# Motor-driven linear slide module, 550 mm stroke

**Who needs it**
Builders of CNC machines and Cartesian robots. They want a finished horizontal axis to bolt down, add their own servo to and run.

**Market**
- 600 a year.
- Mid-priced: cost matters, but accuracy sells it.

**Performance**
- Working stroke 550 mm, with overtravel and end stops that take the motor's full push.
- Payload 100 kg, centre of mass up to 100 mm above its mounting face.
- Speed at least 450 mm/s.
- Peak thrust 2,150 N.
- Repeatability 0.05 mm; travel error at most 0.1 mm in any 300 mm.

**Size and mass**
- At most 1,000 mm long, 190 mm wide and 115 mm high, without motor.
- At most 20 kg, without motor.

**Must fit**
- The buyer's 400 W servo: 3,000 rpm, 1.27 N m rated, 3.82 N m peak, shaft 14 x 30 mm.
- Either of two motor flanges:
  - 60 mm square, pilot 50 mm, four M4 on a 70 mm circle
  - 80 mm square, pilot 70 mm, four M5 on a 90 mm circle
- A flat machine plate, fastened from below. A removed module must go back in the same place.

**Options the buyer adds**
- Limit and home sensors, adjustable along the stroke.
- A fixed top cover over the full length, with the payload still carried above it.

**Environment and service**
- Machine shop, 10 to 40 °C. Buyers working among chips fit the cover.
- Motor change and greasing without taking the axis apart.

**Not included**
Motor, drive, sensors, cables and cover.

# The design

## What the motor can give, and what the load asks

The motor turns at 3,000 rpm and peaks at 3.82 N m. The carriage must reach 450 mm/s and push 2,150 N. The worst guide load comes when that push accelerates a payload whose centre of mass is high.

A toothed belt is the cheap candidate. On a pulley of 25 mm radius, 2,150 N needs 54 N m, so the motor would need a reducer of about 14:1. Five minutes of arc of backlash there is 0.036 mm at the belt, most of the 0.05 mm allowed. A ball screw needs no reducer.

The lead follows from both ends. A 5 mm lead gives only 250 mm/s at 3,000 rpm. A 20 mm lead halves the thrust to about 1,080 N. A 10 mm lead gives 500 mm/s and 2π × 3.82 × 0.9 / 0.010 = 2,160 N at 90% efficiency. I take a bought 20 x 10 screw of class C7, with 0.05 mm error in 300 mm.

## Keeping a long screw from whipping

The screw's bearings stand about 790 mm apart and its root is 16.8 mm. With a single ball bearing at each end, the usual limit is 9.7 × 10⁷ × 16.8 / 790² = 2,610 rpm. That falls short of 450 mm/s and lies below the motor's rated speed. Holding one end stiffly raises the factor to 15.1 and the limit to 4,060 rpm, so 3,000 rpm uses 74% of it.

The drive end therefore gets two 7002 angular contact bearings, back to back, which take thrust both ways. A lock nut clamps their inner rings between two collars, against the screw's shoulder. A retainer clamps the outer rings through a 0.5 mm shim. The far end runs in a 6002 that slides in a blind bore. Over 30 K the steel screw and the aluminium base differ by about 790 × 11.5 × 10⁻⁶ × 30 = 0.27 mm, and the bore leaves 1 mm in front of the bearing and 2 mm beyond the shaft.

## Carrying a high payload on a low carriage

Two size 15 rails stand 105 mm apart with two blocks each, 71 mm apart along the stroke. The payload's centre of mass lies 149 mm above the screw. If all the thrust went into accelerating it, the extra load per block would be 2,150 × 149 / (2 × 71) = 2.3 kN. With the weight that makes 2.5 kN, against a rating of 11.4 kN. One block per rail would save length, but each 61 mm block would then resist the pitching alone.

The screw lies between the rails, 53 mm above the underside, so an 80 mm motor flange stays 13 mm clear of the machine plate. The block tops are at 61 mm. The nut's 58 mm flange is therefore sunk into the carriage's front, in a recess that breaks through the top. A nut standing on the deck would reach at least 75 + 44 = 119 mm, over the 115 allowed.

The cover sets the carriage's shape. Its roof lies at 95 mm, level with the end plates. The carriage is a trough: the roof passes over the deck, and the two sides carry the payload at 102 mm.

## Fitting 550 mm of work into the base

From the motor end, the bearing support takes 80 mm, bumpers and gaps 52, travel 568 and the carriage 150. That makes 850 mm. Travel beyond the work is 9 mm at each end.

The bumpers are polyurethane rings pushed onto the thread. The motor-end ring is 35 mm across, to pass inside the nut's screw heads. The far one is 40 mm, because it bears on the far plate round a bore that is 33 mm wide at its mouth. At full thrust the smallest contact is about 400 mm², or 5.4 MPa.

## A base that is guide, frame and sensor rail

Milling the base from 170 x 61 mm bar would cut 24 kg down to about 11 and still leave it solid. At 600 a year, or 510 m of section, an extrusion die is justified; casting tools are not. The base is 6063-T6 with three hollows, which save about 3.5 kg. Ribs between them take the screws and dowels of the bearing housing.

An extrusion isn't straight enough for rails. The underside is faced first, then the rail seats, their shoulders and the housing's seat are milled in one set-up. Each rail is pushed against its shoulder. T-slots along the sides take the sensors' square nuts. Fourteen M6 threads underneath hold the module down; an 8 mm hole and slot bring it back to its place.

The carriage is also a sawn and milled extrusion. End plates and bearing housing are milled from 6061-T6 plate, where a die would gain little. The retainer, collars and lock nut are C45 steel.

## One plate for two motors

The motor plate has a 70 mm pilot for the larger flange and, 5 mm deeper, a 50 mm pilot for the smaller. The smaller motor's square pocket is turned 10 degrees. Straight, its corners would cut into the M5 threads.

The double disc coupling is hollow in the middle, because the 30 mm shaft passes through it and ends 1 mm short of the screw in the worst case. It is rated at 4 N m and 8 peak, against 3.82. Both clamp screws lie behind the plate, where a key reaches them from above.

## Assembly: one alignment only

Rails and blocks go onto the base first. The bearing support is built aside, then joined to the screw, nut and carriage. This whole spindle is lowered onto the housing's dowels and the blocks. The far plate slides over its bearing, and the housing is tightened.

Rails, housing and carriage are all located, so something must give. The nut has about 0.25 mm of room all round. The carriage is run to 40 mm from its motor-end stop, where the screw centres the nut, and only then are the flange screws tightened. The motor plate goes on last.

Each block has a nipple at its outer end. The nut's is in its flange face, reached from the motor side. Nothing electrical moves with the carriage; payload cables need the buyer's own drag chain.

## Check against the brief

- **Stroke 550 mm:** met; 568 mm between bumpers. Overtravel stays open, see the weak spots.
- **End stops:** to be tested. The motor's push gives 5.4 MPa, but the bumpers' hardness isn't chosen yet, so their squeeze isn't shown. A crash at 500 mm/s carries about 19 J, so forces would exceed the motor's push. Before release the hardness must be set and the crash force worked out for bumpers, bearings and rail screws.
- **Payload 100 kg:** met at the blocks, 2.5 kN on the worst against 11.4, with about 500 N of uplift per M4 block screw. To be tested at the rails: their M4 screws stand 60 mm apart in aluminium, so one of them may take nearly all of a block's 2.0 kN uplift. Their preload in 6.3 mm of thread must be worked out first.
- **Speed 450 mm/s:** met; 500 at 3,000 rpm.
- **Thrust 2,150 N:** to be tested, and probably just missed; 2,160 N before seal drag leaves almost nothing. Those 10 N are 0.018 N m at the screw, and the two lip seals normally take more. An 8 mm lead would push harder but reach only 400 mm/s, so before release the lip seals, which the model still has, must be replaced by gap seals, which don't rub but hold back less spray. Even then the 10 N hang on the assumed 90%, and bearings and guide seals still rub, so the thrust must be measured and the buyer asked whether the motor can peak higher.
- **Travel error 0.1 mm in 300:** met at 20 °C, 0.05 mm by the screw's class. Not assured at 40 °C, where the screw grows by another 300 × 11.5 × 10⁻⁶ × 20 = 0.07 mm. That makes 0.12 mm, so before release the manual must have buyers scale the travel in their control to the shop's temperature. A long run at 40 °C has to show that the screw's own heat stays within the 0.05 / (300 × 11.5 × 10⁻⁶) = 14 °C that the C7 screw then leaves.
- **Repeatability 0.05 mm:** to be tested. The nut's axial play enters at each reversal, and the screw's specification must still limit it.
- **Size:** met; 886 x 172 x 102 mm.
- **Mass 20 kg:** met; estimated at 15 kg, and under 17 by a sum of the pieces.
- **Both motors, mounting from below, return to place:** met.
- **Cover and sensors:** met; fixings are provided.
- **10 to 40 °C:** met for free running, by the sliding bearing; travel error as above.
- **Motor change and greasing:** met, with any cover off and a slim nozzle on the grease gun.
- **Mid-priced:** not costed; die, machining and bought parts have yet to be priced.

Weak spots:
- Overtravel is short. With about 150 kg of effective mass, braking from 450 mm/s takes ½ × 150 × 0.45² / 2,150 = 7 mm of the 9. The limit sensors must sit right at the end of the work, and homing must run slower. The other 2 mm pass in 4 ms, so unless sensor and drive are shown to respond within that, base, rails and screw must be lengthened.
- The 4 mm retainer takes the thrust in one direction, so the axis may be softer that way. Its bending at 2,150 N must be worked out, and the plate thickened if need be.
- A 19 mm motor shaft doesn't fit.
- The screw runs back under load, so upright use needs a braked motor.
- Without the cover, chips reach the screw. Even with it, both sides stay open for the carriage, so fine chips and spray can get in; brush strips for these gaps have still to be designed.

design.py (build123d, millimetres) builds the pieces and their assembly, and ends with product, the parts list, where each made piece names the folder of its shop programs. Its other words: bodies: what moves as one, the first standing still; joins: how the copies of a body hold; joints: a tree, each at 0 in the pose drawn; stops: copies that meet at the end of a range; couples: gears, screws, belts and cables; order: each copy with the way it comes from, and how far; show: about six seconds of the product at work; part_of: the larger machine; carries: the load of its use; yearly: how many are made in a year; spec: the ratings, loads, sizes and flows of such a product; tools: tool points with their payload; unit: two parts of one bought reducer or screw. Part 1 of 2:

FILE: design.py
"""Ball screw linear module, size 170: the bare axis for a 400 W servo motor with a 14 x 30 shaft, with its top cover off.

x runs across the base, y along the screw away from the motor, z up.
"""

import math

from build123d import *


AXIS_Z = 53  # the screw's axis above the underside
LEAD_IN = 0.5  # chamfer at bores, collars and shaft ends
EDGE = 0.3  # chamfer at tapped and reamed holes and at small bores
SLIP = 0.03  # clearance of a slip fit, on the diameter
DRILL_POINT = 118

# Metric threads: pitch, tap drill and clearance hole
PITCH = {2.5: 0.45, 3: 0.5, 4: 0.7, 5: 0.8, 6: 1, 8: 1.25}
TAP_DRILL = {3: 2.5, 4: 3.3, 5: 4.2, 6: 5, 8: 6.8}
CLEARANCE = {2.5: 2.7, 3: 3.4, 4: 4.5, 6: 6.6, 8: 9}
CAP_HEAD = {3: (5.5, 2.5), 4: (7, 3), 6: (10, 5), 8: (13, 6)}  # ISO 4762: head diameter, key
RUN_OUT = 4  # pitches of drilled hole under a blind thread

# Dowels, ISO 8734: pressed into the base in pairs; what they locate has a reamed hole for one and a slot for the other
DOWEL_D, DOWEL_L = 4, 16
DOWEL_PRESS_D, DOWEL_IN = 3.98, 10
DOWEL_SLIP_D, DOWEL_SLIP_DEPTH = 4.02, 7
DOWEL_SLOT = 1  # between the slot's centres: it takes up the error in the pair's pitch
DOWEL_DRILL, REAM_ROOM = 3.8, 0.5  # drilled hole under a reamed one

# Outline that base and end plates share
WIDTH = 170
FOOT_X, FOOT_Z = 80, 9  # bevel at the underside
SHOULDER_Z = 54  # the sides lean in from here
CORNER_X, CORNER_Z, CORNER_R = 70, 91, 4
CROWN_X, HEIGHT = 41, 95

# Base extrusion
BASE_L = 850
WALL_Z, WALL_TOP_X, LIP_X = 61, 82.5, 79  # the wall's top: height, outer and inner edge
VEE_Z, VEE_DEPTH = 17, 1  # fine groove along each side
TEE_Z, TEE_MOUTH = 38, 3.4  # T-slot along each side, for the home and limit sensors
TEE_LIP, TEE_W, TEE_DEPTH = 1.5, 6, 4  # it takes M3 square nuts, DIN 562
TEE_BACK_Z = (31.5, 44.5)  # the wall swells behind it
TEE_ENTRY_D, TEE_ENTRY_Y = 8, 20  # the nuts go in here, on the flag's side
BEAD_X, BEAD_Z, BEAD_EDGE = 77.5, (50, 54), 1.5  # stiffening bead inside the wall
WALL_X, GUTTER_X, GUTTER_Z = 80, 64, 20  # gutter between wall and rail
LEDGE_X, LEDGE_Z = 29, 32
FLOOR_X, FLOOR_Z = 22, 25
TROUGH_X, TROUGH_Z = 10, 23
SEAT_X, SEAT_Z = 44, 33  # rail seat: inner edge, height
KERB_Z = 36  # each rail lies against a shoulder of this height; both are milled in one set-up, parallel within 0.02
RIB_X, RIB_W = 22.5, 12  # ribs under the bearing housing's screws
HOLLOW_X, HOLLOW_Z, HOLLOW_R = 61, (3, 19), 3  # three hollows
DIE_R = 0.5  # corners of the extrusions
POCKET_W, POCKET_L, POCKET_Z, POCKET_R = 81, 86, 22, 6.5  # milled seat of the bearing housing
MOUNT_M, MOUNT_DEPTH, MOUNT_PITCH, MOUNT_COUNT = 6, 12, 120, 7  # tapped in the underside
LOCATOR_D, LOCATOR_DEPTH, LOCATOR_END, LOCATOR_SLOT = 8, 8, 125, 4  # 8 H7 hole and slot in the underside

# End plates
END_UPPER, END_LOWER = (51, 26), (69, 8)  # x, z of the screws into the base
FAR_UPPER = (38, 25.5)  # at the far end the upper screws pass inside the last rail screws
END_M, END_SCREW_L, END_TAP_DEPTH = 8, 25, 22  # lengths and depths of all screws
END_SINK_D, END_SINK_DEPTH = 14, 10
END_DOWEL_Z = 10
MOTOR_PLATE_T = 16
SERVO80_PILOT, SERVO80_PCD, SERVO80_M = 70, 90, 5  # 80 mm flange of a flat 400 W servo with a 14 shaft, pilot H7
SERVO60_PILOT, SERVO60_PCD, SERVO60_M = 50, 70, 4  # 60 mm servo flange, pilot H7
SERVO60_SQUARE, SERVO60_R, SERVO60_TURN = 62, 2.5, -10  # its pocket is turned to miss the larger pattern
MOTOR_STEP = 5  # depth of each pilot
MOTOR_BORE = 35
FAR_PLATE_T, FAR_LIP_T, FAR_EDGE = 20, 3, 1
# The top cover is an arch whose roof lies flush with the plates' crowns, 10 or more above the carriage's ridge and the bearing housing.
COVER_SEAT_Z = 76  # ledge for the foot under the cover's far end, beyond the carriage's travel; two screws come down through roof and foot
COVER_PIN_X, COVER_PIN_Z = 50, 84  # its other end hangs on two pins, in ports under the roof
COVER_M, COVER_TAP_DEPTH, COVER_SCREW_X = 4, 10, 30
FLOAT_BORE_DEPTH = 16  # the floating bearing slides in it

# Profile rail HGR15 and block HGH15CA
RAIL_X, RAIL_Y, RAIL_L = 52.5, 98, 750
RAIL_W, RAIL_H, RAIL_WAIST = 15, 15, 11
RAIL_PITCH, RAIL_FIRST, RAIL_HOLES = 60, 20, 13
RAIL_SINK_D, RAIL_SINK_DEPTH = 7.5, 5.3
RAIL_M, RAIL_SCREW_L, RAIL_TAP_DEPTH = 4, 16, 8
BLOCK_W, BLOCK_H, BLOCK_GAP, BLOCK_L = 34, 28, 4.3, 39.4
BLOCK_HOLES, BLOCK_M, BLOCK_TAP_DEPTH = 26, 4, 5
BLOCK_PLAY = 0.15
END_CAP_L, END_SEAL_L, END_CAP_INSET = 8.5, 2.5, 0.5
SEAL_SCREW_X, SEAL_SCREW_Z, SEAL_SCREW_M, SEAL_SCREW_L, SEAL_TAP_DEPTH = 12.5, 13, 2.5, 16, 7
NIPPLE_Z, NIPPLE_M, NIPPLE_L = 22.7, 4, 7  # grease port in each end cap

# Carriage: heights from its underside, which lies on the blocks
CARRIAGE_Y = 388
CARRIAGE_L, CARRIAGE_W = 150, 172
DECK_T, RIDGE_T, RIDGE_X, RIDGE_FOOT_X = 14, 20, 34.5, 40.5
SIDE_T, SIDE_H = 12, 41
BEVEL_X, BEVEL_H = 75, 4.5  # clears the base's walls
BOSS_R, BOSS_DROP, BOSS_H = 32, 10, 33  # radius, centre and flat under the deck
BLOCK_YS = (45, 116)
BLOCK_SCREW_L, BLOCK_SINK_D, BLOCK_GRIP = 12, 8, 8
DATUM_H, DATUM_Y, DATUM_R = 4, 22, 11  # reference edge for the two blocks of the -x rail: height, start and run-out
FLAG_M, FLAG_DEPTH, FLAG_PITCH, FLAG_H = 3, 6, 20, 12  # tapped in the -x side for the sensors' flag
LOAD_M, LOAD_DEPTH, LOAD_PITCH, LOAD_COUNT = 6, 12, 40, 4
FLANGE_RECESS_D = 60
NUT_SEAT_DEPTH, NUT_FLOAT = 54, 0.5  # room round the nut's body, on the diameter: the screw centres the nut before its flange is tightened
SCREW_WAY_D = 28  # extruded hollow round the screw

# Ball screw 2010 with a DIN 69051 flange nut
SCREW_D, LEAD, STARTS = 20, 10, 2
BALL_CIRCLE, GROOVE_D = 20.3, 3.5
SCREW_Y, THREAD_L = 81, 770  # the shoulder at the fixed bearing; from there to the floating one
JOURNAL_D, JOURNAL_L = 15, 48.5
JOURNAL_PRESS = 0.01  # mean interference of the three inner rings on their k5 seats
LOCK_PITCH, LOCK_THREAD_L = 1, 11  # M15 x 1
STUB_D, STUB_L = 12, 12.5
TAIL_L = 13  # journal of the floating bearing
NUT_D, NUT_L, NUT_BORE = 36, 51, 20.4
FLANGE_D, FLANGE_T, FLANGE_FLATS, FLANGE_PCD = 58, 10, 44, 47
FLANGE_ANGLES = (0, 45, 135, 180, 225, 315)
NUT_M, NUT_SCREW_L, NUT_TAP_DEPTH = 6, 20, 13
WIPER_D, WIPER_T = 28, 4
PORT_M, PORT_DEPTH, PORT_ANGLE = 6, 8.5, 157.5  # grease port in the flange's face, between two screws
PORT_WAY_D, PORT_WAY_Z = 2, 7.5  # from the port to the balls, behind the wiper
FUNNEL_FLATS, FUNNEL_H, FUNNEL_L = 7, 3, 6.5  # funnel nipple DIN 3405 A M6, for a pointed nozzle
DEFLECTOR_L, DEFLECTOR_W, DEFLECTOR_ROOT, DEFLECTOR_SKEW = 15, 7, 13, 55  # three ball returns

# Fixed support
HOUSING_Y, HOUSING_L, HOUSING_W = 49, 27, 76
HOUSING_TOP, HOUSING_BEVEL = 24, 2  # above the axis
HOUSING_FOOT_W, HOUSING_FOOT_H = 64, 10
HOUSING_M, HOUSING_SCREW_L, HOUSING_SCREW_PITCH, HOUSING_TAP_DEPTH = 6, 55, 14, 12
HOUSING_SINK_D, HOUSING_SINK_DEPTH = 10.5, 10
BEARING_D, BEARING_W = 32, 9  # 7002 and 6002: 15 x 32 x 9, seats H7
INNER_RING_D, OUTER_RING_BORE, BEARING_BALL, BEARING_BALLS = 20.4, 26.8, 4.8, 12
FLOAT_SEAL_BORE = 21  # the floating bearing is closed on both sides
SEAL_D, SEAL_W, SEAL_SEAT_DEPTH = 26, 4, 4.5  # lip seal 20 x 26 x 4
COLLAR_D, COLLAR_BORE, COLLAR_WAY_D = 20, 15.05, 22
RETAINER_T, RETAINER_H, RETAINER_R = 4, 44, 4
SPIGOT_L = 2.5
SHIM_BORE, SHIM_T, SHIM_PLAY = 22, 0.5, 0.2  # DIN 988, outside d12; picked at assembly, so that the seated retainer nips the outer rings by 0.05 at most
RETAINER_M, RETAINER_SCREW_L, RETAINER_TAP_DEPTH = 4, 12, 10
RETAINER_SCREWS = (64, 36)  # across, high
LOCK_NUT_Y, LOCK_NUT_T, LOCK_NUT_FLATS, LOCK_NUT_D = 33, 8, 22, 27
SET_SCREW_M, SET_SCREW_L, SET_TIP_D, SET_TIP_L = 4, 8, 1.9, 0.9  # it stands 2 proud of the lock nut's corner
CIRCLIP_T, CIRCLIP_GROOVE, CIRCLIP_SLOT = 1, 14.3, 1.1  # DIN 471, 15 x 1

# Double disc coupling: both clamp screws lie between motor plate and lock nut, where a key reaches them from above
COUPLING_Y, COUPLING_D, COUPLING_L, SCREW_HUB_L = -5, 32, 37, 12
MOTOR_HUB_L = 16  # long, to bring its clamp screw out of the plate's bore
MOTOR_SHAFT_D = 14  # 14 x 30, on either flange; this coupling and the plate's bore don't take a 750 W servo with its 19 shaft
DISC_GAP, DISC_T, DISC_BOLT_PCD = 2, 0.6, 24
CLAMP_M, CLAMP_SCREW_L, CLAMP_X, CLAMP_GRIP, CLAMP_SLIT = 3, 12, 11, 5, 1

# Bumpers: pushed onto the thread, just clear of what they bear on when struck
BUMPER_BORE, BUMPER_GAP = 19.5, 1
BUMPER_D, BUMPER_L = 35, 20  # it passes inside the heads of the nut's screws and meets the flange
FAR_BUMPER_D, FAR_BUMPER_L = 40, 30
WORKING_STROKE = 550  # the rest of the way between the bumpers is overtravel, to brake in after a limit sensor trips

# Places that follow from the sizes
DECK_Z = SEAT_Z + BLOCK_H
NUT_Z = AXIS_Z - DECK_Z
NUT_SEAT_D = NUT_D + NUT_FLOAT
BEARING_PITCH_R = (JOURNAL_D + BEARING_D) / 4
HOUSING_DROP = AXIS_Z - POCKET_Z
RETAINER_Y = HOUSING_Y + HOUSING_L
BEARING_DEPTH = SPIGOT_L + SHIM_T + 2 * BEARING_W
BEARING_Y = RETAINER_Y - BEARING_DEPTH
LONG_COLLAR_L = BEARING_Y - LOCK_NUT_Y - LOCK_NUT_T
SHORT_COLLAR_L = SCREW_Y - BEARING_Y - 2 * BEARING_W
TAIL_Y = SCREW_Y + THREAD_L
KERB_X = RAIL_X + RAIL_W / 2
DATUM_X = RAIL_X - BLOCK_W / 2
RETAINER_MID = HOUSING_TOP - RETAINER_H / 2
BUMPER_Y = RETAINER_Y + RETAINER_T + BUMPER_GAP
FAR_BUMPER_Y = BASE_L - BUMPER_GAP - FAR_BUMPER_L
STROKE = (BUMPER_Y + BUMPER_L - CARRIAGE_Y, FAR_BUMPER_Y - CARRIAGE_L - CARRIAGE_Y)
OVERTRAVEL = (STROKE[1] - STROKE[0] - WORKING_STROKE) / 2
SIDES = (-1, 1)


def ring_of(pcd, angles, centre=(0, 0)):
    return [(centre[0] + pcd / 2 * math.cos(math.radians(a)), centre[1] + pcd / 2 * math.sin(math.radians(a))) for a in angles]


def row_of(middle, pitch, count):
    return [middle + pitch * (k - (count - 1) / 2) for k in range(count)]


MOTOR_END_SCREWS = [(s * x, z) for s in SIDES for x, z in (END_UPPER, END_LOWER)]
FAR_END_SCREWS = [(s * x, z) for s in SIDES for x, z in (FAR_UPPER, END_LOWER)]
END_DOWELS = [(s * RIB_X, END_DOWEL_Z) for s in SIDES]
COVER_PINS = [(s * COVER_PIN_X, COVER_PIN_Z) for s in SIDES]
SERVO80_HOLES = ring_of(SERVO80_PCD, range(45, 360, 90), (0, AXIS_Z))
SERVO60_HOLES = ring_of(SERVO60_PCD, range(45 + SERVO60_TURN, 360, 90), (0, AXIS_Z))
RAIL_SCREWS = [(s * RAIL_X, RAIL_Y + RAIL_FIRST + k * RAIL_PITCH) for s in SIDES for k in range(RAIL_HOLES)]
MOUNT_HOLES = [(s * END_LOWER[0], y) for s in SIDES for y in row_of(BASE_L / 2, MOUNT_PITCH, MOUNT_COUNT)]
HOUSING_SCREWS = [(s * RIB_X, y) for s in SIDES for y in row_of(HOUSING_L / 2, HOUSING_SCREW_PITCH, 2)]
HOUSING_DOWELS = [(s * RIB_X, HOUSING_L / 2) for s in SIDES]
RETAINER_HOLES = [(s * RETAINER_SCREWS[0] / 2, z) for s in SIDES for z in row_of(RETAINER_MID, RETAINER_SCREWS[1], 2)]
BLOCKS = [(s * RAIL_X, y) for s in SIDES for y in BLOCK_YS]
BLOCK_PATTERN = [(s * BLOCK_HOLES / 2, t * BLOCK_HOLES / 2) for s in SIDES for t in SIDES]
BLOCK_SCREWS = [(x + dx, y + dy) for x, y in BLOCKS for dx, dy in BLOCK_PATTERN]
LOAD_HOLES = [(s * (CARRIAGE_W - SIDE_T) / 2, y) for s in SIDES for y in row_of(CARRIAGE_L / 2, LOAD_PITCH, LOAD_COUNT)]
FLAG_HOLES = [(-CARRIAGE_W / 2, y, FLAG_H) for y in row_of(CARRIAGE_L / 2, FLAG_PITCH, 2)]
FLANGE_HOLES = ring_of(FLANGE_PCD, FLANGE_ANGLES)
TEE_ENTRY = (-WIDTH / 2, TEE_ENTRY_Y, TEE_Z)

ON_FLOOR = (Align.CENTER, Align.CENTER, Align.MIN)
ALONG_Y = (-90, 0, 0)  # turns a piece's z to +y
AGAINST_Y = (90, 0, 0)  # turns a piece's z to -y
AGAINST_X = (0, -90, 0)  # turns a piece's z to -x
DOWNWARD = (180, 0, 0)
PORT_PLACE = Rot(0, 0, PORT_ANGLE) * Location((FLANGE_PCD / 2, 0, 0), DOWNWARD)  # on the nut's flange, looking out of its face
SET_SCREW_WAY = Pos(0, 0, LOCK_NUT_T / 2) * Rot(0, 0, 45) * Rot(0, 90, 0)  # from the lock nut's middle out through a corner


def both_halves(half):
    """A closed outline from its right half, which runs upward."""
    return [*half, *[(-x, z) for x, z in reversed(half)]]


def turned(*corners):
    """The solid that an outline of (radius, z) gives about z."""
    with BuildPart() as solid:
        with BuildSketch(Plane.XZ):
            with BuildLine():
                Polyline(*corners, close=True)
            make_face()
        revolve(axis=Axis.Z)
    return solid.part


def point_of(d):
    """Length of a twist drill's point."""
    return d / 2 / math.tan(math.radians(DRILL_POINT / 2))


def bore(d, depth, lead_in=LEAD_IN):
    """A flat-bottomed hole with a chamfered mouth, from z = 0 down."""
    return turned((0, 0), (d / 2 + lead_in, 0), (d / 2, -lead_in), (d / 2, -depth), (0, -depth))


def drilled(d, depth):
    """A blind hole with its drill point, from z = 0 down."""
    return turned((0, 0), (d / 2, 0), (d / 2, -depth), (0, -depth - point_of(d)))


def tapped(m, depth):
    """A blind thread with its run-out and drill point, from z = 0 down."""
    core, floor = TAP_DRILL[m], depth + RUN_OUT * PITCH[m]
    return turned((0, 0), (m / 2 + EDGE, 0), (m / 2, -EDGE), (m / 2, -depth), (core / 2, -depth), (core / 2, -floor), (0, -floor - point_of(core)))


def reamed(d, depth):
    """A blind dowel hole with the drilled hole under it, from z = 0 down."""
    core, floor = DOWEL_DRILL, depth + REAM_ROOM
    return turned((0, 0), (d / 2 + EDGE, 0), (d / 2, -EDGE), (d / 2, -depth), (core / 2, -depth), (core / 2, -floor), (0, -floor - point_of(core)))


def slotted(d, depth):
    """A blind dowel slot along x, milled out from the drilled hole under it, from z = 0 down."""
    with BuildPart() as slot:
        with BuildSketch():
            SlotCenterToCenter(DOWEL_SLOT, d)
        extrude(amount=-depth)
        with BuildSketch():
            SlotCenterToCenter(DOWEL_SLOT, d + 2 * EDGE)
        with BuildSketch(Plane.XY.offset(-EDGE)):
            SlotCenterToCenter(DOWEL_SLOT, d)
        loft()
        add(drilled(DOWEL_DRILL, depth + REAM_ROOM))
    return slot.part


def dowel_seats():
    """What takes a pair of dowels: a hole for the first, a slot for the second."""
    return reamed(DOWEL_SLIP_D, DOWEL_SLIP_DEPTH), slotted(DOWEL_SLIP_D, DOWEL_SLIP_DEPTH)


def sleeve(outside, inside, length, edge=EDGE):
    """A ring with its four edges chamfered, from z = 0 up."""
    r, h = outside / 2, inside / 2
    return turned((h, edge), (h + edge, 0), (r - edge, 0), (r, edge), (r, length - edge), (r - edge, length), (h + edge, length), (h, length - edge))


# ---------------------------------------------------------------- made pieces


def base_section(stock=0):
    """The base's extrusion, with so much stock on the underside, the rail seats and their shoulders."""
    side, kerb = WIDTH / 2, KERB_X - stock
    outside = [(FOOT_X - stock * (side - FOOT_X) / FOOT_Z, -stock), (side, FOOT_Z), (side, VEE_Z - VEE_DEPTH), (side - VEE_DEPTH, VEE_Z),
               (side, VEE_Z + VEE_DEPTH), (side, SHOULDER_Z), (WALL_TOP_X, WALL_Z)]
    wall = [(LIP_X, WALL_Z), (LIP_X, BEAD_Z[1] + BEAD_EDGE), (BEAD_X, BEAD_Z[1]), (BEAD_X, BEAD_Z[0]), (WALL_X, BEAD_Z[0] - BEAD_EDGE),
            (WALL_X, TEE_BACK_Z[1] + BEAD_EDGE), (BEAD_X, TEE_BACK_Z[1]), (BEAD_X, TEE_BACK_Z[0]), (WALL_X, TEE_BACK_Z[0] - BEAD_EDGE), (WALL_X, GUTTER_Z)]
    seat = [(GUTTER_X, GUTTER_Z), (GUTTER_X, KERB_Z), (kerb, KERB_Z), (kerb, SEAT_Z + stock), (SEAT_X, SEAT_Z + stock), (SEAT_X, LEDGE_Z)]
    floor = [(LEDGE_X, LEDGE_Z), (FLOOR_X, FLOOR_Z), (TROUGH_X, FLOOR_Z), (TROUGH_X, TROUGH_Z)]
    rib_out, hollow_h, hollow_mid = RIB_X + RIB_W / 2, HOLLOW_Z[1] - HOLLOW_Z[0], sum(HOLLOW_Z) / 2
    with BuildSketch() as section:
        Polygon(*both_halves(outside + wall + seat + floor), align=None)
        fillet([v for v in section.vertices() if abs(v.Y - GUTTER_Z) < 0.01], HOLLOW_R)
        fillet([v for v in section.vertices() if v.Y < -0.01 or v.Y > WALL_Z - 0.01], DIE_R)
        with Locations(*[(s * (side - TEE_LIP), TEE_Z) for s in SIDES]):
            Rectangle(2 * TEE_LIP, TEE_MOUTH, mode=Mode.SUBTRACT)
        with Locations(*[(s * (side - (TEE_LIP + TEE_DEPTH) / 2), TEE_Z) for s in SIDES]):
            RectangleRounded(TEE_DEPTH - TEE_LIP, TEE_W, DIE_R, mode=Mode.SUBTRACT)
        with Locations((0, hollow_mid)):
            RectangleRounded(2 * RIB_X - RIB_W, hollow_h, HOLLOW_R, mode=Mode.SUBTRACT)
        with Locations(*[(s * (rib_out + HOLLOW_X) / 2, hollow_mid) for s in SIDES]):
            RectangleRounded(HOLLOW_X - rib_out, hollow_h, HOLLOW_R, mode=Mode.SUBTRACT)
    return section.sketch


def make_base():
    with BuildPart() as base:
        with BuildSketch(Plane.XZ):
            add(base_section())
        extrude(amount=-BASE_L)
        with Locations(Location(TEE_ENTRY, AGAINST_X)):
            add(drilled(TEE_ENTRY_D, TEE_DEPTH), mode=Mode.SUBTRACT)
        with BuildSketch(Plane.XY.offset(POCKET_Z)):
            RectangleRounded(POCKET_W, 2 * POCKET_L, POCKET_R)
        extrude(amount=KERB_Z - POCKET_Z, mode=Mode.SUBTRACT)
        with Locations(*[(x, y, SEAT_Z) for x, y in RAIL_SCREWS]):
            add(tapped(RAIL_M, RAIL_TAP_DEPTH), mode=Mode.SUBTRACT)
        with Locations(*[(x, HOUSING_Y + y, POCKET_Z) for x, y in HOUSING_SCREWS]):
            add(tapped(HOUSING_M, HOUSING_TAP_DEPTH), mode=Mode.SUBTRACT)
        with Locations(*[(x, HOUSING_Y + y, POCKET_Z) for x, y in HOUSING_DOWELS]):
            add(reamed(DOWEL_PRESS_D, DOWEL_IN), mode=Mode.SUBTRACT)
        for y, facing, screws in ((0, AGAINST_Y, MOTOR_END_SCREWS), (BASE_L, ALONG_Y, FAR_END_SCREWS)):
            with Locations(*[Location((x, y, z), facing) for x, z in screws]):
                add(tapped(END_M, END_TAP_DEPTH), mode=Mode.SUBTRACT)
            with Locations(*[Location((x, y, z), facing) for x, z in END_DOWELS]):
                add(reamed(DOWEL_PRESS_D, DOWEL_IN), mode=Mode.SUBTRACT)
        with Locations(*[Location((x, y, 0), DOWNWARD) for x, y in MOUNT_HOLES]):
            add(tapped(MOUNT_M, MOUNT_DEPTH), mode=Mode.SUBTRACT)
        with BuildSketch():
            with Locations((RIB_X, LOCATOR_END)):
                Circle(LOCATOR_D / 2)
            with Locations((RIB_X, BASE_L - LOCATOR_END)):
                SlotCenterToCenter(LOCATOR_SLOT, LOCATOR_D, rotation=90)
        extrude(amount=LOCATOR_DEPTH, mode=Mode.SUBTRACT)
        chamfer([e for e in base.edges(Select.LAST) if e.bounding_box().max.Z < 0.01], EDGE)
    return base.part


def plate_outline():
    with BuildSketch() as outline:
        Polygon(*both_halves([(FOOT_X, 0), (WIDTH / 2, FOOT_Z), (WIDTH / 2, SHOULDER_Z), (CORNER_X, CORNER_Z), (CROWN_X, HEIGHT)]), align=None)
        fillet([v for v in outline.vertices() if abs(v.Y - CORNER_Z) < 0.01], CORNER_R)
    return outline.sketch


def motor_pocket():
    """The 80 mm servo's pilot, with room for the corners of the 60 mm servo's flange."""
    with BuildSketch() as pocket:
        with Locations((0, AXIS_Z)):
            Circle(SERVO80_PILOT / 2)
            RectangleRounded(SERVO60_SQUARE, SERVO60_SQUARE, SERVO60_R, rotation=SERVO60_TURN)
    return pocket.sketch


def make_motor_plate():
    """Its inner face lies on z = 0."""
    floor = MOTOR_PLATE_T - MOTOR_STEP
    with BuildPart() as plate:
        with BuildSketch():
            add(plate_outline())
        extrude(amount=MOTOR_PLATE_T)
        with BuildSketch(Plane.XY.offset(floor)):
            add(motor_pocket())
        extrude(amount=MOTOR_STEP, mode=Mode.SUBTRACT)
        chamfer(plate.faces().sort_by(Axis.Z)[-1].inner_wires()[0].edges(), EDGE)
        with Locations((0, AXIS_Z, floor)):
            add(bore(SERVO60_PILOT, MOTOR_STEP), mode=Mode.SUBTRACT)
        with Locations((0, AXIS_Z, floor - MOTOR_STEP), Location((0, AXIS_Z, 0), DOWNWARD)):
            add(bore(MOTOR_BORE, floor - MOTOR_STEP), mode=Mode.SUBTRACT)
        for holes, m, z in ((SERVO80_HOLES, SERVO80_M, MOTOR_PLATE_T), (SERVO60_HOLES, SERVO60_M, floor)):  # tapped through
            with Locations(*[(x, y, z) for x, y in holes]):
                add(bore(m, z, EDGE), mode=Mode.SUBTRACT)
        with Locations(*[(x, y, MOTOR_PLATE_T) for x, y in MOTOR_END_SCREWS]):
            CounterBoreHole(CLEARANCE[END_M] / 2, END_SINK_D / 2, END_SINK_DEPTH)
        for (x, y), seat in zip(END_DOWELS, dowel_seats()):
            with Locations(Location((x, y, 0), DOWNWARD)):
                add(seat, mode=Mode.SUBTRACT)
        with Locations(*[Location((x, y, 0), DOWNWARD) for x, y in COVER_PINS]):
            add(reamed(DOWEL_SLIP_D, DOWEL_SLIP_DEPTH), mode=Mode.SUBTRACT)
    return plate.part


def make_far_plate():
    """Its outer face lies on z = 0."""
    with BuildPart() as plate:
        with BuildSketch():
            add(plate_outline())
        extrude(amount=FAR_PLATE_T)
        with Locations((0, COVER_SEAT_Z, FAR_LIP_T)):
            Box(WIDTH, HEIGHT, FAR_PLATE_T, align=(Align.CENTER, Align.MIN, Align.MIN), mode=Mode.SUBTRACT)
        chamfer(plate.faces().sort_by(Axis.Z)[-1].edges(), FAR_EDGE)
        with Locations(*[Location((s * COVER_SCREW_X, COVER_SEAT_Z, FAR_PLATE_T / 2), ALONG_Y) for s in SIDES]):
            add(tapped(COVER_M, COVER_TAP_DEPTH), mode=Mode.SUBTRACT)
        with Locations((0, AXIS_Z, FAR_PLATE_T)):
            add(bore(BEARING_D, FLOAT_BORE_DEPTH), mode=Mode.SUBTRACT)
        for (x, y), seat in zip(END_DOWELS, dowel_seats()):
            with Locations((x, y, FAR_PLATE_T)):
                add(seat, mode=Mode.SUBTRACT)
        with Locations(*[Location((x, y, 0), DOWNWARD) for x, y in FAR_END_SCREWS]):
            CounterBoreHole(CLEARANCE[END_M] / 2, END_SINK_D / 2, END_SINK_DEPTH)
    return plate.part


def carriage_section(stock=0):
    """The carriage's extrusion, with so much stock on the block seats, their reference edge and the load faces."""
    side = CARRIAGE_W / 2
    bevel_x = BEVEL_X - stock * (side - BEVEL_X) / BEVEL_H
    with BuildSketch() as section:
        with Locations((0, -BOSS_DROP)):
            Circle(BOSS_R)
            Rectangle(2 * BOSS_R, BOSS_DROP, align=(Align.CENTER, Align.MIN))
        with Locations((0, -BOSS_H)):
            Rectangle(2 * BOSS_R, BOSS_H, align=(Align.CENTER, Align.MIN), mode=Mode.INTERSECT)
        Polygon(*both_halves([(bevel_x, -stock), (side, BEVEL_H), (side, SIDE_H + stock), (side - SIDE_T, SIDE_H + stock), (side - SIDE_T, DECK_T),
                              (RIDGE_FOOT_X, DECK_T), (RIDGE_X, RIDGE_T)]), align=None)
        Polygon((-BOSS_R, 0), (-DATUM_X - stock, 0), (-DATUM_X - stock, LEAD_IN + stock - DATUM_H), (LEAD_IN - DATUM_X, -DATUM_H), (-BOSS_R, -DATUM_H), align=None)
        fillet([v for v in section.vertices() if abs(v.Y - DECK_T) < 0.01], DIE_R)
        with Locations((0, NUT_Z)):
            Circle(SCREW_WAY_D / 2, mode=Mode.SUBTRACT)
    return section.sketch


def make_carriage():
    """Its origin lies in the front face, level with the block seats."""
    with BuildPart() as carriage:
        with BuildSketch(Plane.XZ):
            add(carriage_section())
        extrude(amount=-CARRIAGE_L)
        with BuildSketch():
            with Locations((-BOSS_R - DATUM_R, 0)):
                SlotOverall(2 * DATUM_Y, 2 * DATUM_R, rotation=90)
        extrude(amount=-DATUM_H, mode=Mode.SUBTRACT)
        with Locations(Location((0, 0, NUT_Z), AGAINST_Y)):
            Hole(FLANGE_RECESS_D / 2, FLANGE_T)
        with Locations(Location((0, FLANGE_T, NUT_Z), AGAINST_Y)):  # seat of the DIN 69051 nut
            add(bore(NUT_SEAT_D, NUT_SEAT_DEPTH - FLANGE_T), mode=Mode.SUBTRACT)
            with Locations(*FLANGE_HOLES):
                add(tapped(NUT_M, NUT_TAP_DEPTH), mode=Mode.SUBTRACT)
        with Locations(Location((0, CARRIAGE_L, NUT_Z), ALONG_Y)):
            add(bore(SCREW_WAY_D, 2 * LEAD_IN), mode=Mode.SUBTRACT)
        with Locations(*[(x, y, RIDGE_T) for x, y in BLOCK_SCREWS]):
            CounterBoreHole(CLEARANCE[BLOCK_M] / 2, BLOCK_SINK_D / 2, RIDGE_T - BLOCK_GRIP)
        with Locations(*[(x, y, SIDE_H) for x, y in LOAD_HOLES]):
            add(tapped(LOAD_M, LOAD_DEPTH), mode=Mode.SUBTRACT)
        with Locations(*[Location(at, AGAINST_X) for at in FLAG_HOLES]):
            add(tapped(FLAG_M, FLAG_DEPTH), mode=Mode.SUBTRACT)
    return carriage.part


def housing_outline():
    side, step = HOUSING_W / 2, HOUSING_FOOT_H - HOUSING_DROP
    with BuildSketch() as outline:
        Polygon(*both_halves([(HOUSING_FOOT_W / 2, -HOUSING_DROP), (HOUSING_FOOT_W / 2, step), (side, step), (side, HOUSING_TOP - HOUSING_BEVEL),
                              (side - HOUSING_BEVEL, HOUSING_TOP)]), align=None)
    return outline.sketch


def make_bearing_housing():
    """Its origin lies on the screw's axis, in the face toward the motor."""
    with BuildPart() as housing:
        with BuildSketch(Plane.XZ):
            add(housing_outline())
        extrude(amount=-HOUSING_L)
        with Locations(Location((0, HOUSING_L, 0), ALONG_Y)):
            add(bore(BEARING_D, BEARING_DEPTH), mode=Mode.SUBTRACT)
            with Locations((0, 0, -BEARING_DEPTH)):
                add(bore(SEAL_D, SEAL_SEAT_DEPTH, EDGE), mode=Mode.SUBTRACT)
        with Locations(*[Location((x, HOUSING_L, z), ALONG_Y) for x, z in RETAINER_HOLES]):
            add(tapped(RETAINER_M, RETAINER_TAP_DEPTH), mode=Mode.SUBTRACT)
        with Locations(Location((0, 0, 0), AGAINST_Y)):
            add(bore(COLLAR_WAY_D, HOUSING_L, EDGE), mode=Mode.SUBTRACT)
        with Locations(*[(x, y, HOUSING_TOP) for x, y in HOUSING_SCREWS]):
            CounterBoreHole(CLEARANCE[HOUSING_M] / 2, HOUSING_SINK_D / 2, HOUSING_SINK_DEPTH)
        for (x, y), seat in zip(HOUSING_DOWELS, dowel_seats()):
            with Locations(Location((x, y, -HOUSING_DROP), DOWNWARD)):
                add(seat, mode=Mode.SUBTRACT)
    return housing.part


def retainer_outline():
    with BuildSketch() as outline:
        with Locations((0, RETAINER_MID)):
            RectangleRounded(HOUSING_W, RETAINER_H, RETAINER_R)
    return outline.sketch


def make_retainer():
    """The face that lies on the housing is z = 0; the spigot above it clamps the bearings' outer rings through the shim."""
    with BuildPart() as retainer:
        with BuildSketch():
            add(retainer_outline())
        extrude(amount=-RETAINER_T)
        Cylinder((BEARING_D - SLIP) / 2, SPIGOT_L, align=ON_FLOOR)
        chamfer(retainer.edges().sort_by(Axis.Z)[-1], EDGE)
        with Locations((0, 0, SPIGOT_L)):
            add(bore(SEAL_D, SEAL_SEAT_DEPTH, EDGE), mode=Mode.SUBTRACT)
        with Locations(Location((0, 0, -RETAINER_T), DOWNWARD)):
            add(bore(COLLAR_WAY_D, RETAINER_T, EDGE), mode=Mode.SUBTRACT)
        with Locations(*RETAINER_HOLES):
            Hole(CLEARANCE[RETAINER_M] / 2)
    return retainer.part


def collar(length):
    """Spacer between an inner ring and the lock nut or shoulder; a seal's lip runs on it."""
    with BuildPart() as ring:
        add(sleeve(COLLAR_D, COLLAR_BORE, length, LEAD_IN))
    return ring.part


def make_long_collar():
    return collar(LONG_COLLAR_L)


def make_short_collar():
    return collar(SHORT_COLLAR_L)


def make_lock_nut():
    """Square nut, M15 x 1, with a set screw through one corner."""
    with BuildPart() as nut:
        add(sleeve(LOCK_NUT_D, JOURNAL_D, LOCK_NUT_T, LEAD_IN))
        Box(LOCK_NUT_FLATS, LOCK_NUT_FLATS, LOCK_NUT_T, align=ON_FLOOR, mode=Mode.INTERSECT)
        with Locations(SET_SCREW_WAY):
            Cylinder(SET_SCREW_M / 2, LOCK_NUT_D, align=ON_FLOOR, mode=Mode.SUBTRACT)
    return nut.part


def bumper(d, length):
    with BuildPart() as ring:
        with BuildSketch():
            Circle(d / 2)
            Circle(BUMPER_BORE / 2, mode=Mode.SUBTRACT)
        extrude(amount=length)
    return ring.part


def make_bumper():
    return bumper(BUMPER_D, BUMPER_L)


def make_far_bumper():
    return bumper(FAR_BUMPER_D, FAR_BUMPER_L)


# ---------------------------------------------------------------- bought: guides


def rail_section(play=0):
    """Size 15 rail, grown by the play."""
    w, n, h = RAIL_W / 2 + play, RAIL_WAIST / 2 + play, RAIL_H
    with BuildSketch() as section:
        Polygon(*both_halves([(w - 0.5, -play), (w, 0.5), (w, 0.33 * h), (n, 0.48 * h), (n, 0.62 * h), (w, 0.76 * h), (w, 0.86 * h + play), (n + 0.3, h + play)]), align=None)
    return section.sketch


def make_rail():
    with BuildPart() as rail:
        with BuildSketch(Plane.XZ):
            add(rail_section())
        extrude(amount=-RAIL_L)
        with Locations(*[(0, RAIL_FIRST + k * RAIL_PITCH, RAIL_H) for k in range(RAIL_HOLES)]):
            CounterBoreHole(CLEARANCE[RAIL_M] / 2, RAIL_SINK_D / 2, RAIL_SINK_DEPTH)
    return rail.part


def block_slice(start, length, inset, edge):
    """A length of the block's section astride the rail, whose underside is z = 0."""
    with BuildPart() as piece:
        with BuildSketch(Plane.XZ.offset(-start)) as section:
            with Locations((0, BLOCK_GAP)):
                Rectangle(BLOCK_W - 2 * inset, BLOCK_H - BLOCK_GAP - inset, align=(Align.CENTER, Align.MIN))
            chamfer(section.vertices(), edge)
            add(rail_section(BLOCK_PLAY), mode=Mode.SUBTRACT)
        extrude(amount=-length)
    return piece.part


def make_guide_block():
    with BuildPart() as block:
        add(block_slice(-BLOCK_L / 2, BLOCK_L, 0, 0.5))
        with Locations(*[(x, y, BLOCK_H) for x, y in BLOCK_PATTERN]):
            Hole(BLOCK_M / 2, BLOCK_TAP_DEPTH)
        with Locations(*[Location((s * SEAL_SCREW_X, t * BLOCK_L / 2, SEAL_SCREW_Z), ALONG_Y) for s in SIDES for t in SIDES]):
            Hole(SEAL_SCREW_M / 2, SEAL_TAP_DEPTH)
    return block.part


def block_end(start, length):
    """End cap or end seal, with the holes for its two screws and the grease way."""
    with BuildPart() as end:
        add(block_slice(start, length, END_CAP_INSET, 1))
        with Locations(*[Location((s * SEAL_SCREW_X, start, SEAL_SCREW_Z), AGAINST_Y) for s in SIDES]):
            Hole(CLEARANCE[SEAL_SCREW_M] / 2)
        with Locations(Location((0, start, NIPPLE_Z), AGAINST_Y)):
            Hole(NIPPLE_M / 2)
    return end.part


def make_end_cap():
    return block_end(BLOCK_L / 2, END_CAP_L)


def make_end_seal():
    return block_end(BLOCK_L / 2 + END_CAP_L, END_SEAL_L)


def make_seal_screw():
    r = SEAL_SCREW_M / 2
    with BuildPart() as screw:
        add(turned((0, -SEAL_SCREW_L), (r, -SEAL_SCREW_L), (r, 0), (2.2, 0), (2.2, 0.8), (1.5, 1.5), (0, 1.5)))
        with Locations((0, 0, 1.5)):
            Box(2.4, 0.5, 2, mode=Mode.SUBTRACT)
            Box(0.5, 2.4, 2, mode=Mode.SUBTRACT)
    return screw.part


def make_grease_nipple():
    r = NIPPLE_M / 2
    with BuildPart() as nipple:
        add(turned((0, -NIPPLE_L), (r, -NIPPLE_L), (r, 0), (1.6, 0), (1.6, 3), (2.2, 3.8), (2.2, 4.4), (1.2, 5.3), (0, 5.3)))
        with BuildSketch():
            RegularPolygon(3, 6, major_radius=False)
        extrude(amount=2)
        Hole(0.6)
    return nipple.part


def make_grease_plug():
    r = NIPPLE_M / 2
    with BuildPart() as plug:
        add(turned((0, -NIPPLE_L), (r, -NIPPLE_L), (r, 0), (3, 0), (3, 1), (2.6, 1.4), (0, 1.4)))
        with BuildSketch(Plane.XY.offset(1.4)):
            RegularPolygon(1, 6, major_radius=False)
        extrude(amount=-2, mode=Mode.SUBTRACT)
    return plug.part


# ---------------------------------------------------------------- bought: ball screw, bearings, coupling


def make_ball_screw():
    """The shoulder at the fixed bearing lies on z = 0, the thread above it."""
    j, seat, stub_end, relief = JOURNAL_D / 2, (JOURNAL_D + JOURNAL_PRESS) / 2, -JOURNAL_L - STUB_L, LOCK_THREAD_L - JOURNAL_L
    with BuildPart() as groove:
        with BuildLine() as turn:
            Helix(LEAD, LEAD, BALL_CIRCLE / 2, center=(0, 0, -LEAD / 2))
        with BuildSketch(Plane.XZ):
            with Locations((BALL_CIRCLE / 2, -LEAD / 2)):
                Circle(GROOVE_D / 2)
        sweep(path=turn.line, is_frenet=True)
    with BuildPart() as one_lead:
        Cylinder(SCREW_D / 2, LEAD, rotation=(0, 0, 45), align=ON_FLOOR)
        for k in range(-1, STARTS + 2):
            with Locations((0, 0, k * LEAD / STARTS)):
                add(groove.part, mode=Mode.SUBTRACT)
    leads = [Pos(0, 0, k * LEAD) * one_lead.solid() for k in range(THREAD_L // LEAD)]
    drive_end = turned((0, 0), (seat, 0), (seat, relief + 1.5), (j - 0.7, relief + 1.5), (j - 0.7, relief), (j, relief), (j, LEAD_IN - JOURNAL_L),
                       (j - LEAD_IN, -JOURNAL_L), (STUB_D / 2, -JOURNAL_L), (STUB_D / 2, stub_end + LEAD_IN), (STUB_D / 2 - LEAD_IN, stub_end), (0, stub_end))
    tail = turned((0, 0), (seat, 0), (seat, BEARING_W), (CIRCLIP_GROOVE / 2, BEARING_W), (CIRCLIP_GROOVE / 2, BEARING_W + CIRCLIP_SLOT), (j, BEARING_W + CIRCLIP_SLOT),
                  (j, TAIL_L - LEAD_IN), (j - LEAD_IN, TAIL_L), (0, TAIL_L))
    with BuildPart() as screw:
        add(drive_end.fuse(*leads, Pos(0, 0, THREAD_L) * tail, glue=True), clean=False)
    return screw.part


def deflector_places():
    """One ball return to each circuit, a third of a turn apart, in the nut's coordinates."""
    heights = row_of((FLANGE_T + NUT_L - WIPER_T) / 2, LEAD, 3)
    return [Rot(0, 0, 90 + 120 * k) * Pos(0, 0, z) * Rot(0, 90, 0) for k, z in enumerate(heights)]


def deflector_plug():
    with BuildPart() as plug:
        with BuildSketch(Plane.XY.offset(DEFLECTOR_ROOT)):
            SlotOverall(DEFLECTOR_L, DEFLECTOR_W, rotation=DEFLECTOR_SKEW)
        extrude(amount=NUT_D / 2 - DEFLECTOR_ROOT)
    return plug.part


def make_ball_nut():
    """The flange's outer face lies on z = 0."""
    with BuildPart() as nut:
        Cylinder(FLANGE_D / 2, FLANGE_T, align=ON_FLOOR)
        chamfer(nut.edges().filter_by(GeomType.CIRCLE), LEAD_IN)
        Box(FLANGE_D, FLANGE_FLATS, FLANGE_T, align=ON_FLOOR, mode=Mode.INTERSECT)
        Cylinder((NUT_D - SLIP) / 2, NUT_L, align=ON_FLOOR)
        chamfer(nut.edges().sort_by(Axis.Z)[-1], 0.8)
        Hole(NUT_BORE / 2)
        with Locations(*FLANGE_HOLES):
            Hole(CLEARANCE[NUT_M] / 2)
        with Locations((0, 0, WIPER_T / 2), (0, 0, NUT_L - WIPER_T / 2)):
            Cylinder(WIPER_D / 2, WIPER_T, mode=Mode.SUBTRACT)
        with Locations(*deflector_places()):
            add(deflector_plug(), mode=Mode.SUBTRACT)
        with Locations(PORT_PLACE):
            add(bore(PORT_M, PORT_DEPTH, EDGE), mode=Mode.SUBTRACT)
            with Locations(Location((0, 0, -PORT_WAY_Z), AGAINST_X)):  # drilled from the rim and plugged there
                Cylinder(PORT_WAY_D / 2, FLANGE_PCD / 2, align=ON_FLOOR, mode=Mode.SUBTRACT)
    return nut.part


def make_funnel_nipple():
    """Its hexagon bears on z = 0."""
    with BuildPart() as nipple:
        with BuildSketch():
            RegularPolygon(FUNNEL_FLATS / 2, 6, major_radius=False)
        extrude(amount=FUNNEL_H)
        Cylinder(PORT_M / 2, FUNNEL_L, align=(Align.CENTER, Align.CENTER, Align.MAX))
        with Locations((0, 0, FUNNEL_H)):
            CounterSinkHole(PORT_WAY_D / 2, PORT_M / 2, counter_sink_angle=120)
    return nipple.part


def make_ball_deflector():
    with BuildPart() as deflector:
        add(deflector_plug())
        Cylinder(NUT_D / 2 - 0.2, NUT_L, rotation=(0, 90, 0), mode=Mode.INTERSECT)
    return deflector.part


def make_nut_wiper():
    with BuildPart() as wiper:
        add(sleeve(WIPER_D, NUT_BORE, WIPER_T, LEAD_IN))
    return wiper.part


def make_fixed_bearing_inner_ring():
    with BuildPart() as ring:
        add(sleeve(INNER_RING_D, JOURNAL_D, BEARING_W))
        with Locations((0, 0, BEARING_W / 2)):
            Torus(BEARING_PITCH_R, BEARING_BALL / 2 - 0.15, mode=Mode.SUBTRACT)
            with PolarLocations(BEARING_PITCH_R, BEARING_BALLS):
                Sphere(BEARING_BALL / 2)
            add(turned((BEARING_PITCH_R - 0.5, -1), (BEARING_PITCH_R + 0.5, -1), (BEARING_PITCH_R + 0.5, 1), (BEARING_PITCH_R - 0.5, 1)))
    return ring.part


def make_fixed_bearing_outer_ring():
    """Angular contact: the shoulder on the side z = 0 is cut away."""
    with BuildPart() as ring:
        add(sleeve(BEARING_D, OUTER_RING_BORE, BEARING_W))
        with Locations((0, 0, BEARING_W / 2)):
            Torus(BEARING_PITCH_R, BEARING_BALL / 2 + 0.05, mode=Mode.SUBTRACT)
        Cylinder(BEARING_PITCH_R + BEARING_BALL / 2 - 0.1, BEARING_W / 2, align=ON_FLOOR, mode=Mode.SUBTRACT)
    return ring.part


def make_floating_bearing_inner_ring():
    with BuildPart() as ring:
        Cylinder(INNER_RING_D / 2, BEARING_W, align=ON_FLOOR)
        Hole(JOURNAL_D / 2)
    return ring.part


def make_floating_bearing_outer_ring():
    with BuildPart() as ring:
        Cylinder(BEARING_D / 2, BEARING_W, align=ON_FLOOR)
        chamfer(ring.edges().filter_by(GeomType.CIRCLE), EDGE)
        Hole(FLOAT_SEAL_BORE / 2)
    return ring.part


def make_shim():
    with BuildPart() as shim:
        Cylinder((BEARING_D - SHIM_PLAY) / 2, SHIM_T, align=ON_FLOOR)
        Hole(SHIM_BORE / 2)
    return shim.part


def make_lip_seal():
    """The air side lies on z = 0."""
    r, out = COLLAR_D / 2, SEAL_D / 2
    with BuildPart() as seal:
        add(turned((r + 0.8, 0), (out - 0.3, 0), (out, 0.3), (out, SEAL_W - 0.3), (out - 0.3, SEAL_W), (out - 0.9, SEAL_W), (out - 0.9, 1), (r + 1.3, 1),
                   (r + 0.8, SEAL_W - 0.5), (r + 0.3, SEAL_W - 0.5), (r, SEAL_W - 0.9), (r, SEAL_W - 1.2)))
    return seal.part


def make_circlip():
    inner, back, lug, gap, eye = CIRCLIP_GROOVE / 2, 2.2, 3.6, 3.3, 1.7
    with BuildPart() as ring:
        with BuildSketch() as flat:
            with Locations((0, 0.2 * back)):
                Circle(inner + 0.8 * back)
            with Locations((0, -0.6 * inner)):
                Rectangle(gap + 4 * eye, inner + lug, align=(Align.CENTER, Align.MAX))
            Circle(inner + lug, mode=Mode.INTERSECT)
            Circle(inner, mode=Mode.SUBTRACT)
            Rectangle(gap, inner + 2 * lug, align=(Align.CENTER, Align.MAX), mode=Mode.SUBTRACT)
            fillet(flat.vertices(), 0.3)
            with Locations(*ring_of(2 * (inner + lug - eye), (248, 292))):
                Circle(eye / 2, mode=Mode.SUBTRACT)
        extrude(amount=CIRCLIP_T)
    return ring.part


def clamp_screw_places():
    """Where the heads of the two clamp screws bear, in the coupling's coordinates."""
    return [Rot(0, 0, turn) * Location((CLAMP_X, CLAMP_GRIP, z), ALONG_Y) for turn, z in ((0, MOTOR_HUB_L / 2), (-45, COUPLING_L - SCREW_HUB_L / 2))]


def make_coupling():
    """The motor's hub starts at z = 0. Two disc packs are each bolted to one neighbour at two points, and to the other between them."""
    way, gaps = MOTOR_SHAFT_D + 1, (MOTOR_HUB_L, COUPLING_L - SCREW_HUB_L - DISC_GAP)
    with BuildPart() as coupling:
        add(sleeve(COUPLING_D, MOTOR_SHAFT_D, MOTOR_HUB_L, LEAD_IN))
        with Locations((0, 0, MOTOR_HUB_L + DISC_GAP)):
            add(sleeve(COUPLING_D, way, gaps[1] - gaps[0] - DISC_GAP, LEAD_IN))
        with Locations((0, 0, COUPLING_L - SCREW_HUB_L)):
            add(sleeve(COUPLING_D, STUB_D, SCREW_HUB_L, LEAD_IN))
        for z in gaps:
            with Locations((0, 0, z + (DISC_GAP - DISC_T) / 2)):
                add(sleeve(COUPLING_D - 1, way, DISC_T, 0.1))
            for first, start in ((45, z), (135, z + DISC_GAP / 2)):
                with Locations(*[(x, y, start) for x, y in ring_of(DISC_BOLT_PCD, (first, first + 180))]):
                    Cylinder(2.5, DISC_GAP / 2, align=ON_FLOOR)
        for place, hub in zip(clamp_screw_places(), (MOTOR_HUB_L, SCREW_HUB_L)):
            with Locations(place):
                Cylinder(CAP_HEAD[CLAMP_M][0] / 2 + 0.25, COUPLING_D / 2, align=ON_FLOOR, mode=Mode.SUBTRACT)
                Cylinder(CLEARANCE[CLAMP_M] / 2, CLAMP_GRIP, align=(Align.CENTER, Align.CENTER, Align.MAX), mode=Mode.SUBTRACT)
                Hole(CLAMP_M / 2, COUPLING_D)
                with Locations((0, 0, -CLAMP_GRIP)):
                    Box(2 * (COUPLING_D / 2 - CLAMP_X) + 2, hub, CLAMP_SLIT, mode=Mode.SUBTRACT)
    return coupling.part


# ---------------------------------------------------------------- bought: fasteners


def make_cap_screw(m, length):
    """ISO 4762; the head bears on z = 0."""
    head, key = CAP_HEAD[m]
    tip, edge = 0.6 * PITCH[m], m / 12
    with BuildPart() as screw:
        add(turned((0, -length), (m / 2 - tip, -length), (m / 2, tip - length), (m / 2, 0), (head / 2, 0), (head / 2, m - edge), (head / 2 - edge, m), (0, m)))
        with BuildSketch(Plane.XY.offset(m)):
            RegularPolygon(key / 2, 6, major_radius=False)
        extrude(amount=-0.55 * m, mode=Mode.SUBTRACT)
    return screw.part

def make_set_screw():
    """The end of its brass tip lies on z = 0."""
    with BuildPart() as screw:
        with Locations((0, 0, SET_TIP_L)):
            Cylinder(SET_SCREW_M / 2, SET_SCREW_L - SET_TIP_L, align=ON_FLOOR)
        chamfer(screw.edges().filter_by(GeomType.CIRCLE), 0.4)
        with Locations((0, 0, SET_TIP_L)):
            Cylinder(SET_TIP_D / 2, 1, align=ON_FLOOR, mode=Mode.SUBTRACT)
        with BuildSketch(Plane.XY.offset(SET_SCREW_L)):
            RegularPolygon(1, 6, major_radius=False)
        extrude(amount=-2, mode=Mode.SUBTRACT)
    return screw.part


def make_brass_tip():
    with BuildPart() as tip:
        Cylinder(SET_TIP_D / 2, SET_TIP_L + 1, align=ON_FLOOR)
    return tip.part


def make_dowel():
    with BuildPart() as pin:
        Cylinder(DOWEL_D / 2, DOWEL_L, align=ON_FLOOR)
        chamfer(pin.edges().filter_by(GeomType.CIRCLE), 0.4)
    return pin.part


# ---------------------------------------------------------------- assembly


def on_axis(y, facing=ALONG_Y, spin=0):
    return Location((0, y, AXIS_Z), facing) * Rot(0, 0, spin)


BLOCK_PLACES = [Location((x, CARRIAGE_Y + y, SEAT_Z)) for x, y in BLOCKS]
BLOCK_ENDS = [place * Rot(0, 0, turn) for place in BLOCK_PLACES for turn in (180, 0)]  # front and rear of each block
OUTER_ENDS = [k for k in range(len(BLOCK_ENDS)) if k % 4 in (0, 3)]  # those that a grease gun reaches
SEAL_FACE = BLOCK_L / 2 + END_CAP_L + END_SEAL_L
NUT_PLACE = on_axis(CARRIAGE_Y)
LOCK_NUT_PLACE = on_axis(LOCK_NUT_Y, spin=-140)
SET_SCREW_PLACE = LOCK_NUT_PLACE * SET_SCREW_WAY * Pos(0, 0, JOURNAL_D / 2)
COUPLING_PLACE = on_axis(COUPLING_Y, spin=90)
PAIR_PLACES = [on_axis(BEARING_Y), on_axis(BEARING_Y + 2 * BEARING_W, AGAINST_Y)]  # back to back

if __name__ == "__main__":
    rail, block, end_cap, end_seal = make_rail(), make_guide_block(), make_end_cap(), make_end_seal()
    seal_screw, nipple, plug = make_seal_screw(), make_grease_nipple(), make_grease_plug()
    fixed_inner_ring, fixed_outer_ring, lip_seal = make_fixed_bearing_inner_ring(), make_fixed_bearing_outer_ring(), make_lip_seal()
    wiper, deflector, dowel = make_nut_wiper(), make_ball_deflector(), make_dowel()
    rail_screw = make_cap_screw(RAIL_M, RAIL_SCREW_L)
    block_screw = make_cap_screw(BLOCK_M, BLOCK_SCREW_L)
    nut_screw = make_cap_screw(NUT_M, NUT_SCREW_L)
    housing_screw = make_cap_screw(HOUSING_M, HOUSING_SCREW_L)
    retainer_screw = make_cap_screw(RETAINER_M, RETAINER_SCREW_L)
    end_screw = make_cap_screw(END_M, END_SCREW_L)
    clamp_screw = make_cap_screw(CLAMP_M, CLAMP_SCREW_L)
    assembly = Compound(children=[
        Location((0, 0, 0)) * make_base(),  # Base-1
        Location((0, 0, 0), AGAINST_Y) * make_motor_plate(),  # Motor plate-1
        Location((0, BASE_L + FAR_PLATE_T, 0), AGAINST_Y) * make_far_plate(),  # Far plate-1
        *[Location((x, END_SINK_DEPTH - MOTOR_PLATE_T, z), AGAINST_Y) * end_screw for x, z in MOTOR_END_SCREWS],  # End screw
        *[Location((x, BASE_L + FAR_PLATE_T - END_SINK_DEPTH, z), ALONG_Y) * end_screw for x, z in FAR_END_SCREWS],  # End screw
        *[Location((x, DOWEL_IN, z), AGAINST_Y) * dowel for x, z in END_DOWELS],  # Dowel
        *[Location((x, BASE_L - DOWEL_IN, z), ALONG_Y) * dowel for x, z in END_DOWELS],  # Dowel
        *[Location((x, HOUSING_Y + y, POCKET_Z - DOWEL_IN)) * dowel for x, y in HOUSING_DOWELS],  # Dowel
        *[Location((s * RAIL_X, RAIL_Y, SEAT_Z)) * rail for s in SIDES],  # Rail
        *[Location((x, y, SEAT_Z + RAIL_H - RAIL_SINK_DEPTH)) * rail_screw for x, y in RAIL_SCREWS],  # Rail screw
        Location((0, HOUSING_Y, AXIS_Z)) * make_bearing_housing(),  # Bearing housing-1
        *[Location((x, HOUSING_Y + y, AXIS_Z + HOUSING_TOP - HOUSING_SINK_DEPTH)) * housing_screw for x, y in HOUSING_SCREWS],  # Housing screw
        on_axis(RETAINER_Y, AGAINST_Y) * make_retainer(),  # Retainer-1
        *[Location((x, RETAINER_Y + RETAINER_T, AXIS_Z + z), ALONG_Y) * retainer_screw for x, z in RETAINER_HOLES],  # Retainer screw
        on_axis(BEARING_Y - SEAL_SEAT_DEPTH) * lip_seal,  # Lip seal-1
        on_axis(RETAINER_Y - SPIGOT_L + SEAL_SEAT_DEPTH, AGAINST_Y) * lip_seal,  # Lip seal-2
        *[place * fixed_outer_ring for place in PAIR_PLACES],  # Fixed bearing outer ring
        *[place * fixed_inner_ring for place in PAIR_PLACES],  # Fixed bearing inner ring
        on_axis(BEARING_Y + 2 * BEARING_W) * make_shim(),  # Shim-1
        on_axis(TAIL_Y) * make_floating_bearing_outer_ring(),  # Floating bearing outer ring-1
        on_axis(TAIL_Y) * make_floating_bearing_inner_ring(),  # Floating bearing inner ring-1
        on_axis(TAIL_Y + BEARING_W) * make_circlip(),  # Circlip-1
        on_axis(SCREW_Y) * make_ball_screw(),  # Ball screw-1
        on_axis(LOCK_NUT_Y + LOCK_NUT_T) * make_long_collar(),  # Long collar-1
        on_axis(SCREW_Y - SHORT_COLLAR_L) * make_short_collar(),  # Short collar-1
        LOCK_NUT_PLACE * make_lock_nut(),  # Lock nut-1
        SET_SCREW_PLACE * make_set_screw(),  # Set screw-1
        SET_SCREW_PLACE * make_brass_tip(),  # Brass tip-1
        COUPLING_PLACE * make_coupling(),  # Coupling-1
        *[COUPLING_PLACE * place * clamp_screw for place in clamp_screw_places()],  # Clamp screw
        on_axis(BUMPER_Y) * make_bumper(),  # Bumper-1
        on_axis(FAR_BUMPER_Y) * make_far_bumper(),  # Far bumper-1
        Location((0, CARRIAGE_Y, DECK_Z)) * make_carriage(),  # Carriage-1
        NUT_PLACE * make_ball_nut(),  # Ball nut-1
        *[NUT_PLACE * Pos(0, 0, z) * wiper for z in (0, NUT_L - WIPER_T)],  # Nut wiper
        *[NUT_PLACE * place * deflector for place in deflector_places()],  # Ball deflector
        NUT_PLACE * PORT_PLACE * make_funnel_nipple(),  # Funnel nipple-1
        *[on_axis(CARRIAGE_Y, AGAINST_Y) * Pos(x, y) * nut_screw for x, y in FLANGE_HOLES],  # Nut screw
        *[place * block for place in BLOCK_PLACES],  # Guide block
        *[end * end_cap for end in BLOCK_ENDS],  # End cap
        *[end * end_seal for end in BLOCK_ENDS],  # End seal
        *[end * Location((s * SEAL_SCREW_X, SEAL_FACE, SEAL_SCREW_Z), ALONG_Y) * seal_screw for end in BLOCK_ENDS for s in SIDES],  # Seal screw
        *[end * Location((0, SEAL_FACE, NIPPLE_Z), ALONG_Y) * nipple for k, end in enumerate(BLOCK_ENDS) if k in OUTER_ENDS],  # Grease nipple
        *[end * Location((0, SEAL_FACE, NIPPLE_Z), ALONG_Y) * plug for k, end in enumerate(BLOCK_ENDS) if k not in OUTER_ENDS],  # Grease plug
        *[Location((x, CARRIAGE_Y + y, DECK_Z + BLOCK_GRIP)) * block_screw for x, y in BLOCK_SCREWS],  # Block screw
    ])


def copies(name, last, first=1):
    return [f"{name}-{k}" for k in range(first, last + 1)]


def thread(d, pitch, start, end, male=False):
    return {"male": male, "d": d, "pitch": pitch, "from": list(start), "to": list(end)}


def made(folder, material, finish):
    return {"folder": folder, "material": material, "finish": finish}


def bought(name, material, finish, grams, **more):
    return {"bought": name, "material": material, "finish": finish, "grams": grams, **more}


def cap_screw(m, length):
    return {"bought": f"ISO4762 M{m}x{length}", "finish": "blackened steel"}


def put(names, way, travel):
    return {"put": names, "from": way, "travel": travel}


def guide_block(k):
    """All parts of the k-th block, as it is sold."""
    return [f"Guide block-{k}", *copies("End cap", 2 * k, 2 * k - 1), *copies("End seal", 2 * k, 2 * k - 1), *copies("Seal screw", 4 * k, 4 * k - 3),
            f"Grease nipple-{k}", f"Grease plug-{k}"]


GUIDE = f"profile rail HGR15, {RAIL_L} long, with two carriages HGH15CA, accuracy class H, 11.4 kN each"
BALL_SCREW = f"ball screw and nut {SCREW_D} x {LEAD}, two starts, C7, thread {THREAD_L} long, ends machined, grease nipple in the flange's face, 14 kN"
FIXED_BEARING = "angular contact ball bearing 7002 AC, 15 x 32 x 9, matched back to back"
